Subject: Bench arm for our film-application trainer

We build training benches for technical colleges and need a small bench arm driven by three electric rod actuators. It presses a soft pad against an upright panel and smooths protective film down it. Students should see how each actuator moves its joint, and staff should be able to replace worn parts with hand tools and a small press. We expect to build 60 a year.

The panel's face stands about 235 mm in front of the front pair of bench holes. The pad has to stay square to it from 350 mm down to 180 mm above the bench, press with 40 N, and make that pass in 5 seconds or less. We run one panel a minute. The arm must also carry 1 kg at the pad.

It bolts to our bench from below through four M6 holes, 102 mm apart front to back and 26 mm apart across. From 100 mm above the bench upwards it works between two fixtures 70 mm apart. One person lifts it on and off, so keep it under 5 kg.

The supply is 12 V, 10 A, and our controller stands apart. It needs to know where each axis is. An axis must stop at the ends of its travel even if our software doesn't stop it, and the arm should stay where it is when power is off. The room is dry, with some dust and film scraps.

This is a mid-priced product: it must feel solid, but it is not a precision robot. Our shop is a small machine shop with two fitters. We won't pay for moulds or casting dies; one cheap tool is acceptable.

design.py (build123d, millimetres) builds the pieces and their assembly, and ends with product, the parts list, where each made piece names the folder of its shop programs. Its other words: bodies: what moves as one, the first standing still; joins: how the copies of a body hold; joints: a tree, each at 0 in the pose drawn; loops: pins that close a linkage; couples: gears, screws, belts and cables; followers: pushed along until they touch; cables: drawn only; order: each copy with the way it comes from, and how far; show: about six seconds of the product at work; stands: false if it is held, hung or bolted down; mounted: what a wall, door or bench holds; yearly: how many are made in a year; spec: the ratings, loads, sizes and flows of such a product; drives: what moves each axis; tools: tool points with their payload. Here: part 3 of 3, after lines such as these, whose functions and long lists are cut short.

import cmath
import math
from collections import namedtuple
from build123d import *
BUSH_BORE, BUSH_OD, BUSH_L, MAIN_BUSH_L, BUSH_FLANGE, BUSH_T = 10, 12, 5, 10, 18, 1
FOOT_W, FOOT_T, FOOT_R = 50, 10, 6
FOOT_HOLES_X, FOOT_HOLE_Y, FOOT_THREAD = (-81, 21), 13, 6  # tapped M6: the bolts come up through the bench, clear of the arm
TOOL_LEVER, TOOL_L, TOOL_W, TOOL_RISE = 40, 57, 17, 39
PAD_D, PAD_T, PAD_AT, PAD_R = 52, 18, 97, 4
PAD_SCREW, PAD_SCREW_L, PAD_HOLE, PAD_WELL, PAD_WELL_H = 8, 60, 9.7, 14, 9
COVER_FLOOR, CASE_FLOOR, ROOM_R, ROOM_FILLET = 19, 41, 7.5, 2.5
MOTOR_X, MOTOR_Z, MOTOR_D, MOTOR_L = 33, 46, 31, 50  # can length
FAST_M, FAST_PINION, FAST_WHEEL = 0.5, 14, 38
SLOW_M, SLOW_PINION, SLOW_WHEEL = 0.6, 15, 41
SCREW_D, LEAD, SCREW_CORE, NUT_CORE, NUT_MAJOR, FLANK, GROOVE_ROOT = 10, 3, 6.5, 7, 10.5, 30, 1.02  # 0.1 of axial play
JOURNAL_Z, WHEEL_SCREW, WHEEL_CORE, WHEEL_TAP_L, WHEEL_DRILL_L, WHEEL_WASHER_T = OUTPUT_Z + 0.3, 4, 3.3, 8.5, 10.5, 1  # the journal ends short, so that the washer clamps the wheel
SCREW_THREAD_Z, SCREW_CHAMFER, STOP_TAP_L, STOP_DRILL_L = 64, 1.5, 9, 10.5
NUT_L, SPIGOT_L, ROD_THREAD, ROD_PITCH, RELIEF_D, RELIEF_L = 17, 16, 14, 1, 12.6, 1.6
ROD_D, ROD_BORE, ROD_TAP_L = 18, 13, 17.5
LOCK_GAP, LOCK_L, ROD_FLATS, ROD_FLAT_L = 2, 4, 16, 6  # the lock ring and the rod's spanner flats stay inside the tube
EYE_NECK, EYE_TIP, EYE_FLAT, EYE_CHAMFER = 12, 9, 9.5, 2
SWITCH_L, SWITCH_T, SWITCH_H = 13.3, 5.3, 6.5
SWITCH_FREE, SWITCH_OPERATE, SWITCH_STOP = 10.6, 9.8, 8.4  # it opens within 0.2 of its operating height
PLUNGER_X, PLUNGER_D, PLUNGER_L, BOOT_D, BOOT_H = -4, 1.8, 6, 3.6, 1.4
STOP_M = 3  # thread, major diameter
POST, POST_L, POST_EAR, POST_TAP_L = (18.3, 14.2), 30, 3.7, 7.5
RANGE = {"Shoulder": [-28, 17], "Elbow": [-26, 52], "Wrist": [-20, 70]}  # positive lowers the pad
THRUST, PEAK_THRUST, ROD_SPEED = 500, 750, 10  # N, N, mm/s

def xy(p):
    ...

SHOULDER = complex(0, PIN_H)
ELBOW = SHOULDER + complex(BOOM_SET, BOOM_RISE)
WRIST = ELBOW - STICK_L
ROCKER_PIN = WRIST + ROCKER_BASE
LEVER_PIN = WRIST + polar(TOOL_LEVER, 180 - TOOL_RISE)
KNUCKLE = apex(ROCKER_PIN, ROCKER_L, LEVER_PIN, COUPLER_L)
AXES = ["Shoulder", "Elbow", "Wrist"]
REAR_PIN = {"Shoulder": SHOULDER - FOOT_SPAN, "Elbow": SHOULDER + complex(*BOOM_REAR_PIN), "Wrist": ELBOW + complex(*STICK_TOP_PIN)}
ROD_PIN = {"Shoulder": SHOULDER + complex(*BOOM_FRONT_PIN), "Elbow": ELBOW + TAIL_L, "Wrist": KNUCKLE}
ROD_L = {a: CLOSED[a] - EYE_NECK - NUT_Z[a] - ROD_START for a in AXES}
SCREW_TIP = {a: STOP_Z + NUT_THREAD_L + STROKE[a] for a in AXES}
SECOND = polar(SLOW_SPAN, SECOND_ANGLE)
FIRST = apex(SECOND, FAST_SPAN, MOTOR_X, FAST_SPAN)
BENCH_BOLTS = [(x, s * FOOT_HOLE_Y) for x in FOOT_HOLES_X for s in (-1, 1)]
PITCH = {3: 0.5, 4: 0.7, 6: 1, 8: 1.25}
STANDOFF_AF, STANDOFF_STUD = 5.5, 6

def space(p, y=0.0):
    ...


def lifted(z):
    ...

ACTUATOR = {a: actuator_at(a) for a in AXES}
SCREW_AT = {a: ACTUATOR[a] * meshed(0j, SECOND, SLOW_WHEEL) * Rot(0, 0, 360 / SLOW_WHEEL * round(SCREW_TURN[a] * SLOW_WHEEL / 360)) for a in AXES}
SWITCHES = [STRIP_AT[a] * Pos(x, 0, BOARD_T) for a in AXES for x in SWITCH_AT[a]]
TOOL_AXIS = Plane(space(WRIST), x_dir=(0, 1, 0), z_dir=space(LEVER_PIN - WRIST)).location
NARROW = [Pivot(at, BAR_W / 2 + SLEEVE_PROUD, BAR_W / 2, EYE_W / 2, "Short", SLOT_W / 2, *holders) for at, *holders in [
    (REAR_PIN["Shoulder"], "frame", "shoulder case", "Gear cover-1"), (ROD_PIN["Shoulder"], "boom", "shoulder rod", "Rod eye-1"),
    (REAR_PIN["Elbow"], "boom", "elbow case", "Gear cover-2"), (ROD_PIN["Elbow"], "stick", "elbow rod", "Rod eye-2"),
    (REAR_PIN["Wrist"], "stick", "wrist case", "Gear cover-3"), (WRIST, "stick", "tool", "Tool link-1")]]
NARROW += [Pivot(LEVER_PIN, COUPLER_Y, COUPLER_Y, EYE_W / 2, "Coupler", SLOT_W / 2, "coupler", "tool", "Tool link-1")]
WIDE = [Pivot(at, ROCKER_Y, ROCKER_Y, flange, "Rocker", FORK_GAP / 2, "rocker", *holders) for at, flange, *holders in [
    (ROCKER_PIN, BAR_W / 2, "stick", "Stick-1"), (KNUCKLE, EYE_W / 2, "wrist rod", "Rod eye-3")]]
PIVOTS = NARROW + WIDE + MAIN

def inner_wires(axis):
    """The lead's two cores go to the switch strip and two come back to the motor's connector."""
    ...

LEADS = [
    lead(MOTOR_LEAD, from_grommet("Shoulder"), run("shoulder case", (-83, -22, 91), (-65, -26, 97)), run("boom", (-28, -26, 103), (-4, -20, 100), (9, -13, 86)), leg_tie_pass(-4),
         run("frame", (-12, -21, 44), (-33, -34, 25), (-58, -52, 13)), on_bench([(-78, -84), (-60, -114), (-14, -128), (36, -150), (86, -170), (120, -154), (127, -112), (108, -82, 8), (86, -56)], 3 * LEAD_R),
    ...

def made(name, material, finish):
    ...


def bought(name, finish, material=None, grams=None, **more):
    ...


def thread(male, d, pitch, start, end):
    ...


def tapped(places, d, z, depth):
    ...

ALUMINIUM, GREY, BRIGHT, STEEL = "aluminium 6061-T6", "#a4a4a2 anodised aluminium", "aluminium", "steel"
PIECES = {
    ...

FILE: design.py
    "Grommet": bought("right-angle strain relief grommet, moulded on a 5 mm lead", "black rubber", "rubber", 1.5),
    "Standoff": bought("male-female hexagon standoff M3 x 30 + 6, 5.5 across flats, nickel-plated brass", "nickel", "brass", 6.7,
                       threads=[thread(True, 3, 0.5, (0, 0, 0), (0, 0, -STANDOFF_STUD)), *tapped([(0, 0)], 3, POST_L, -STANDOFF_STUD)]),
    "Sensor magnet": bought("encoder magnet disc 20 x 3, 14 poles, with a blind push-on hub for a 3.17 shaft", "dark grey plastic", "pa12 filled with ferrite", 3.6),
    "Tie mount": bought("self-adhesive cable tie mount 18 x 18", "white plastic", "pa66", 0.5),
    "Lead tie": bought("cable tie 2.5 x 100, nylon, 80 N", "white plastic", "pa66", 0.1, flexible=True),
    **{name: bought("cable tie 3.6 x 200, nylon, 180 N", "white plastic", "pa66", 0.5, flexible=True) for name in ("Fork tie", "Boom tie", "Leg tie")},
    "Motor plug": bought("wire-to-wire plug, 4.2 mm pitch, 2 poles, keyed, 9 A", "#ddd6c0 plastic", "pa66", 2),
    "Sensor plug": bought("wire-to-wire plug, 4.2 mm pitch, 4 poles, keyed, 9 A", "#ddd6c0 plastic", "pa66", 3.5),
    **{f"{name} marker": bought(f"cable marker sleeve 5 x 22, {name.lower()}", f"{colour} plastic", "PVC", 0.4) for name, colour in [("Green", "#5fae78"), ("Blue", "#62aedc"), ("Red", "#9c4448")]},
}
for axis in AXES:
    PIECES |= {**made(f"{axis} screw", "steel C45", STEEL), **made(f"{axis} rod", "stainless steel 304", "polished stainless steel"),
               **made(f"{axis} tube", "aluminium 6063-T6", BRIGHT), **made(f"{axis} strip", "FR4", "green")}
    PIECES[f"{axis} screw"]["threads"] = tapped([(0, 0)], WHEEL_SCREW, JOURNAL_Z, WHEEL_TAP_L) + tapped([(0, 0)], STOP_M, SCREW_TIP[axis], -STOP_TAP_L)
    PIECES[f"{axis} rod"]["threads"] = [thread(False, ROD_THREAD, ROD_PITCH, (0, 0, z), (0, 0, z + ROD_TAP_L)) for z in (0, ROD_L[axis] - ROD_TAP_L)]
PIECES["Drive nut"]["threads"] = [thread(True, ROD_THREAD, ROD_PITCH, (0, 0, NUT_L + RELIEF_L), (0, 0, NUT_L + SPIGOT_L))]
PIECES["Rod eye"]["threads"] = [thread(True, ROD_THREAD, ROD_PITCH, (0, 0, -EYE_NECK - RELIEF_L), (0, 0, -EYE_NECK - SPIGOT_L))]
PIECES["Lock ring"]["threads"] = [thread(False, ROD_THREAD, ROD_PITCH, (0, 0, 0), (0, 0, LOCK_L))]
PIECES["Tool link"]["threads"] = [thread(False, PAD_SCREW, PITCH[PAD_SCREW], (TOOL_L, 0, 0), (TOOL_LEVER + BUSH_OD / 2, 0, 0))]
PIECES["Foot"]["threads"] = tapped(BENCH_BOLTS, FOOT_THREAD, 0, FOOT_T)


def copies(name, k, each=1):
    """The copies of a piece that belong to the k-th actuator or pivot."""
    return [f"{name}-{k * each + n + 1}" for n in range(each)]


def put(names, way=None, travel=None, **more):
    return {"put": [names] if isinstance(names, str) else names, **({"from": list(way), "travel": travel} if way else {}), **more}


def group(name, *steps):
    return {"group": name, "steps": [s for step in steps for s in (step if isinstance(step, list) else [step])]}


NEAR, FAR, ABOVE = (0, -1, 0), (0, 1, 0), (0, 0, 1)
PIVOT_NO = {p.at: k for k, p in enumerate(PIVOTS)}


def hardware(k):
    narrow, small = len(NARROW), len(NARROW + WIDE)
    size, n = ("Short", k + 1) if k < narrow else ("Long", k + 1 - narrow)
    kind = PIVOTS[k].sleeve
    sleeve = f"{kind} sleeve-{sum(p.sleeve == kind for p in PIVOTS[:k + 1])}"
    return {"sleeve": sleeve, "fork": kind in ("Short", "Long"), "bolt": f"{size} bolt-{n}",
            "washers": [f"Washer-{k + 1}", f"Washer-{len(PIVOTS) + k + 1}"][:2 if k < narrow else 1], "nut": f"Locknut-{k + 1}",
            "bushes": copies("Pivot bush", k, 2) if k < small else copies("Main bush", k - small, 2)}


def bushed(pin):
    """Between loose plates the sleeve goes in with the bushes; in a fork it follows the eye."""
    h = hardware(PIVOT_NO[pin])
    return [put(h["bushes"][0], NEAR, 12), put(h["bushes"][1], FAR, 12)] + ([] if h["fork"] else [put(h["sleeve"], NEAR, 40)])


def bolted(pin):
    h = hardware(PIVOT_NO[pin])
    sleeve = [put(h["sleeve"], NEAR, 45)] if h["fork"] else []
    return [*sleeve, put(h["washers"][0], NEAR, 20), put(h["bolt"], NEAR, 65), *[put(c, FAR, 25) for c in [*h["washers"][1:], h["nut"]]]]


BODIES = {"frame": ["Foot-1"], "boom": ["Boom-1", "Fork tie-1", "Fork tie-2", "Boom tie-1", "Leg tie-1"], "stick": ["Stick-1"],
          "tool": [f"{n}-1" for n in ("Tool link", "Stem", "Pad", "Pad sleeve", "Pad screw", "Pad washer", "Pad nut", "Jam nut")], "rocker": ["Rocker-1", "Rocker-2"], "coupler": ["Coupler-1", "Coupler-2"]}
JOINS, COUPLES, FOLLOWERS, ACTUATOR_ORDER = [], [], [], []
JOINTS = [{"name": name, "type": "hinge", "on": on, "moves": moves, "at": list(space(at)), "axis": NEAR, **more} for name, on, moves, at, more in [
    ("shoulder", "frame", "boom", SHOULDER, {"range": RANGE["Shoulder"]}),
    # The stick would meet the shoulder's actuator at 58.7 degrees; the elbow's switch opens at 54, and its nut meets the buffer at 56. Within the ranges the pad clears it too,
    # unless the wrist is curled past 63 with the elbow past 49: the controller keeps elbow + wrist / 3 under 71 degrees.
    ("elbow", "boom", "stick", ELBOW, {"range": RANGE["Elbow"]}),
    ("wrist", "stick", "tool", WRIST, {"range": RANGE["Wrist"]}),
    ("rocker pin", "stick", "rocker", ROCKER_PIN, {}), ("lever pin", "tool", "coupler", LEVER_PIN, {})]]
LOOPS = [{"between": ["coupler", "rocker"], "at": list(space(KNUCKLE)), "axis": NEAR}]

for k, (axis, carrier, pushed) in enumerate(zip(AXES, ("frame", "boom", "stick"), ("boom", "stick", "rocker"))):
    a, frame = axis.lower(), ACTUATOR[axis]
    out, side = frame.z_axis.direction, frame.y_axis.direction
    one = {n: f"{n}-{k + 1}" for n in PIECES} | {n: f"{axis} {n}-1" for n in ("screw", "rod", "tube", "strip")}
    two, three = [{n: copies(n, k, each) for n in PIECES} for each in (2, 3)]
    gear_bushes, cover_screws = copies("Gear bush", k, 4), copies("Cover screw", k, 4)

    BODIES[f"{a} case"] = [one[n] for n in ("Gear case", "Gear cover", "Gasket", "Motor", "Retainer", "tube", "Nose cap", "Wiper", "strip", "Grommet", "Sensor housing", "Hall board", "Sensor lid", "Tie mount", "Lead tie",
                                           "Wire guard", "Inner socket", "Inner plug", "Rear buffer")] + [
        c for n in ("Dowel", "Motor screw", "Retainer screw", "Outer ring", "Limit switch", "Switch terminals", "Standoff", "Module screw", "Lid screw") for c in two[n]] + three["Tube screw"] + three["Nose screw"] + gear_bushes + cover_screws
    BODIES[f"{a} rod"] = [one["Drive nut"], one["Lock ring"], one["rod"], one["Rod eye"]]
    BODIES[f"{a} screw"] = [one[n] for n in ("screw", "Output wheel", "Key", "Wheel washer", "Wheel screw", "Stop bush", "Stop screw")] + two["Inner ring"] + two["Stop washer"]
    BODIES[f"{a} second gear"] = [one["Second shaft"], two["Gear wheel"][1]]
    BODIES[f"{a} first gear"] = [one["First shaft"], two["Gear wheel"][0]]
    BODIES[f"{a} rotor"] = [one["Rotor"], one["Motor pinion"], one["Sensor magnet"]]

    JOINTS += [{"name": f"{a} rear pin", "type": "hinge", "on": carrier, "moves": f"{a} case", "at": list(frame.position), "axis": NEAR},
               {"name": f"{a} stroke", "type": "slide", "on": f"{a} case", "moves": f"{a} rod", "at": list(frame.position), "axis": list(out)}]
    JOINTS += [{"name": f"{a} {part}", "type": "hinge", "on": f"{a} case", "moves": f"{a} {part}", "at": list((frame * Pos(*xy(centre), CASE_FLOOR)).position), "axis": list(out)}
               for part, centre in [("screw", 0j), ("second gear", SECOND), ("first gear", FIRST), ("rotor", MOTOR_X + 0j)]]
    for end, plunger_copy, place in zip(("in", "out"), two["Switch plunger"], SWITCHES[2 * k:]):
        BODIES[f"{a} {end} plunger"] = [plunger_copy]
        JOINTS.append({"name": f"{a} {end} switch", "type": "slide", "on": f"{a} case", "moves": f"{a} {end} plunger", "at": list((place * Pos(PLUNGER_X, 0, SWITCH_H)).position),
                       "axis": list(-place.z_axis.direction), "range": [0, round(SWITCH_FREE - SWITCH_STOP, 1)]})
        FOLLOWERS.append({"joint": f"{a} {end} switch", "between": [plunger_copy, one["Drive nut"]], "toward": -1})
    LOOPS.append({"between": [f"{a} rod", pushed], "at": list(space(ROD_PIN[axis])), "axis": NEAR})
    COUPLES += [{"follows": f"{a} screw", "drive": f"{a} stroke", "ratio": -360 / LEAD, "between": [one["screw"], one["Drive nut"]]},
                {"follows": f"{a} second gear", "drive": f"{a} screw", "ratio": -SLOW_WHEEL / SLOW_PINION, "between": [one["Second shaft"], one["Output wheel"]]},
                {"follows": f"{a} first gear", "drive": f"{a} second gear", "ratio": -FAST_WHEEL / FAST_PINION, "between": [one["First shaft"], two["Gear wheel"][1]]},
                {"follows": f"{a} rotor", "drive": f"{a} first gear", "ratio": -FAST_WHEEL / FAST_PINION, "between": [one["Motor pinion"], two["Gear wheel"][0]]}]

    JOINS += [[c, one["Gear case"], "press"] for c in gear_bushes[:2]] + [[c, one["Gear cover"], "press"] for c in gear_bushes[2:]]
    JOINS += [[one["Motor pinion"], one["Rotor"], "press"], [one["Sensor magnet"], one["Rotor"], "press"], [two["Gear wheel"][0], one["First shaft"], "press"], [two["Gear wheel"][1], one["Second shaft"], "press"]]
    # glue on a thread is medium threadlocker, which tools undo; the screws of motor, retainer, tube, nose and cover have it too
    JOINS += [[one[p], one[q], "glue"] for p, q in [("Wheel screw", "screw"), ("Stop screw", "screw"), ("Rod eye", "rod")]]
    JOINS += [[one["Rear buffer"], one["Gear case"], "press"], [one["Inner socket"], one["Wire guard"], "glue"]]
    JOINS += [[c, one["strip"], "solder"] for c in two["Switch terminals"]] + [[one["Tie mount"], one["Sensor housing"], "glue"], [one["Lead tie"], one["Tie mount"], "tie"]]

    ACTUATOR_ORDER += [
        group(f"{a} spindle", put(one["screw"]), put(one["Drive nut"], out, 90, lead=LEAD, at=list(frame.position)), put(two["Stop washer"][0], out, 10), put(one["Stop bush"], out, 10), put(two["Stop washer"][1], out, 10),
              put(one["Stop screw"], out, 20), put(one["Lock ring"], out, 90), put(one["rod"], out, 160), put(one["Rod eye"], out, 25)),
        group(f"{a} motor", put([one["Motor"], one["Rotor"]]), put(one["Motor pinion"], -out, 15)),  # pressed on with the shaft's rear end on an anvil
        group(f"{a} first pair", put(one["First shaft"]), put(two["Gear wheel"][0], out, 20)),
        group(f"{a} second pair", put(one["Second shaft"]), put(two["Gear wheel"][1], out, 25)),
        group(f"{a} switches", put(one["strip"]), *[put(list(unit), -side, 15) for unit in zip(two["Limit switch"], two["Switch plunger"], two["Switch terminals"])]),
        group(f"{a} nose", put(one["Nose cap"]), put(one["Wiper"], out, 15)),
        group(f"{a} cover", put(one["Gear cover"]), put(gear_bushes[2:], out, 20), put(one["Gasket"], out, 20)),
        group(f"{a} actuator", put(one["Gear case"]), put(two["Dowel"], -out, 15), put(gear_bushes[:2], -out, 25), put(two["Standoff"], out, 20),
              *[put([o, i], -out, 40) for o, i in zip(two["Outer ring"], two["Inner ring"])], put(one["Retainer"], -out, 35), put(two["Retainer screw"], -out, 30), put(one["Rear buffer"], out, 15),
              put(f"@{a} motor", out, 50), put(two["Motor screw"], -out, 30),
              put(one["Sensor housing"], out, 55), put(one["Hall board"], out, 20), put(one["Sensor magnet"], out, 15), put(one["Sensor lid"], out, 20), put(two["Module screw"], out, 30), put(two["Lid screw"], out, 25),
              put(f"@{a} spindle", out, 100), put(f"@{a} switches", path=[list(out * 4), list(side * 2.5), list(out * 260)]), put(one["tube"], out, 260),
              put(three["Tube screw"], -out, 50), put(f"@{a} nose", out, 80), put(three["Nose screw"], out, 80),
              put(one["Key"], path=[list(SCREW_AT[axis].x_axis.direction * 3), list(out * -25)]),
              put(f"@{a} first pair", -out, 35), put(one["Wire guard"], -out, 35), put([one["Inner socket"], one["Inner plug"]], -out, 20),
              put(f"@{a} second pair", -out, 35), put(one["Output wheel"], -out, 35), put(one["Wheel washer"], -out, 15), put(one["Wheel screw"], -out, 15),
              put(one["Grommet"], -out, 25), put(f"@{a} cover", -out, 25), put(cover_screws, -out, 45),
              put(one["Tie mount"], -side, 15), put(one["Lead tie"], in_place="tied"), bushed(REAR_PIN[axis]), bushed(ROD_PIN[axis])),
    ]

COUPLER_BUSHES = copies("Pivot bush", len(NARROW + WIDE), 2)
for k, pivot in enumerate(PIVOTS):
    h = hardware(k)
    BODIES[pivot.body] += [h["sleeve"], h["bolt"], *h["washers"], h["nut"]]
    BODIES[pivot.bushed] += h["bushes"]
    JOINS += [[c, pivot.host, "press"] for c in h["bushes"]]
BODIES["coupler"] += COUPLER_BUSHES
JOINS += [[c, f"Coupler-{n + 1}", "press"] for n, c in enumerate(COUPLER_BUSHES)] + [[c, "Boom-1", "tie"] for c in BODIES["boom"][1:5]]

TOOL_WAY = TOOL_AXIS.z_axis.direction

# The cores are threaded through the case and soldered to the strip before its tube goes on, and to the Hall board before its lid does; the motor is plugged in.
# The plugs are crimped on the leads, and lie where the leads end. Each rod eye is tightened to its shoulder, at 15 N m, with the rod held by its flats;
# the rod is then turned on the nut until the eye is square to the nut's lobes, and the lock ring is tightened against it, at 8 N m.
ORDER = ACTUATOR_ORDER + [
    group("stick", put("Stick-1"), bushed(ELBOW), bushed(ROCKER_PIN)),
    group("pad", put("Pad-1"), put("Pad sleeve-1", TOOL_WAY, 25), put("Pad screw-1", TOOL_WAY, 80),
          *[put(f"{n}-1", -TOOL_WAY, 65) for n in ("Pad washer", "Pad nut", "Jam nut", "Stem")]),
    group("tool", put("Tool link-1"), bushed(WRIST), bushed(LEVER_PIN), put("@pad", TOOL_WAY, 25)),
    group("near coupler", put("Coupler-1"), put(COUPLER_BUSHES[0], NEAR, 10)),
    group("far coupler", put("Coupler-2"), put(COUPLER_BUSHES[1], FAR, 10)),
    put("Foot-1"), *bushed(SHOULDER), put("Boom-1", ABOVE, 50), *bolted(SHOULDER),
    put("@shoulder actuator", ACTUATOR["Shoulder"].x_axis.direction, 80), *bolted(REAR_PIN["Shoulder"]), *bolted(ROD_PIN["Shoulder"]),
    put("@stick", ABOVE, 40), *bolted(ELBOW), put("@elbow actuator", (1, 0, 0), 70), *bolted(REAR_PIN["Elbow"]), *bolted(ROD_PIN["Elbow"]),
    put("@wrist actuator", ABOVE, 40), *bolted(REAR_PIN["Wrist"]), put("@tool", TOOL_WAY, 40), *bolted(WRIST),
    put("@near coupler", NEAR, 30), put("@far coupler", FAR, 30), *bolted(LEVER_PIN), put("Rocker-1", NEAR, 20), put("Rocker-2", FAR, 20), *bolted(ROCKER_PIN), *bolted(KNUCKLE),
    put(BODIES["boom"][1:5], in_place="tied"),
    put([f"{n}-{k + 1}" for n, count in [("Motor plug", 3), ("Sensor plug", 3), ("Green marker", 2), ("Blue marker", 1), ("Red marker", 2)] for k in range(count)], ABOVE, 30),
]


def arm_of(pivot, a, b):
    """Distance of a pivot from the line through a and b."""
    return abs(((pivot - a) / (b - a)).imag) * abs(b - a)


LEVER = {"Shoulder": arm_of(SHOULDER, REAR_PIN["Shoulder"], ROD_PIN["Shoulder"]), "Elbow": arm_of(ELBOW, REAR_PIN["Elbow"], ROD_PIN["Elbow"]),
         "Wrist": arm_of(ROCKER_PIN, REAR_PIN["Wrist"], KNUCKLE) * arm_of(WRIST, LEVER_PIN, KNUCKLE) / arm_of(ROCKER_PIN, LEVER_PIN, KNUCKLE)}

product = {
    "name": "Bench arm with three electric rod actuators",
    "yearly": 60,
    "pieces": PIECES,
    "bodies": BODIES,
    "joins": JOINS,
    "joints": JOINTS,
    "loops": LOOPS,
    "couples": COUPLES,
    "followers": FOLLOWERS,
    # torque and speed as drawn: the levers of 58, 60 and 42 fall to 44, 37 and 21 at the far ends of the ranges, and the torque with them
    "drives": [{"joint": a.lower(), "by": [f"Motor-{k + 1}", f"Rotor-{k + 1}"], "rated": round(THRUST * LEVER[a] / 1000), "peak": round(PEAK_THRUST * LEVER[a] / 1000),
                "speed": round(math.degrees(ROD_SPEED / LEVER[a])), "brake": False} for k, a in enumerate(AXES)],
    "tools": [{"on": "Pad-1", "at": list((TOOL_AXIS * lifted(PAD_AT + PAD_T)).position), "payload_kg": 1}],
    "cables": LEADS + [w for a in AXES for w in inner_wires(a)],
    "order": ORDER,
    # it squares the pad to an upright panel, presses it on, smooths a film 190 mm down the panel and draws back
    "show": [{"move": dict(zip(("shoulder", "elbow", "wrist"), pose)), "seconds": seconds} for pose, seconds in [
        ((-8, 3, 44), 1), ((2, -7, 44), 0.7), ((4, 16, 19), 1), ((11, 29, -1), 0.8), ((16, 34, -11), 0.5), ((-20, 51, 1), 1.2), ((0, 0, 0), 1.2)]],
    "stands": False,
    "mounted": ["Foot-1"],  # by four M6 bolts that belong to the bench, and come up through it
    "spec": {"grams": 4500, "volts": 12, "watts": 72, "mates": [["Foot-1", "M6"]]},  # mass: an estimate, with the leads
}
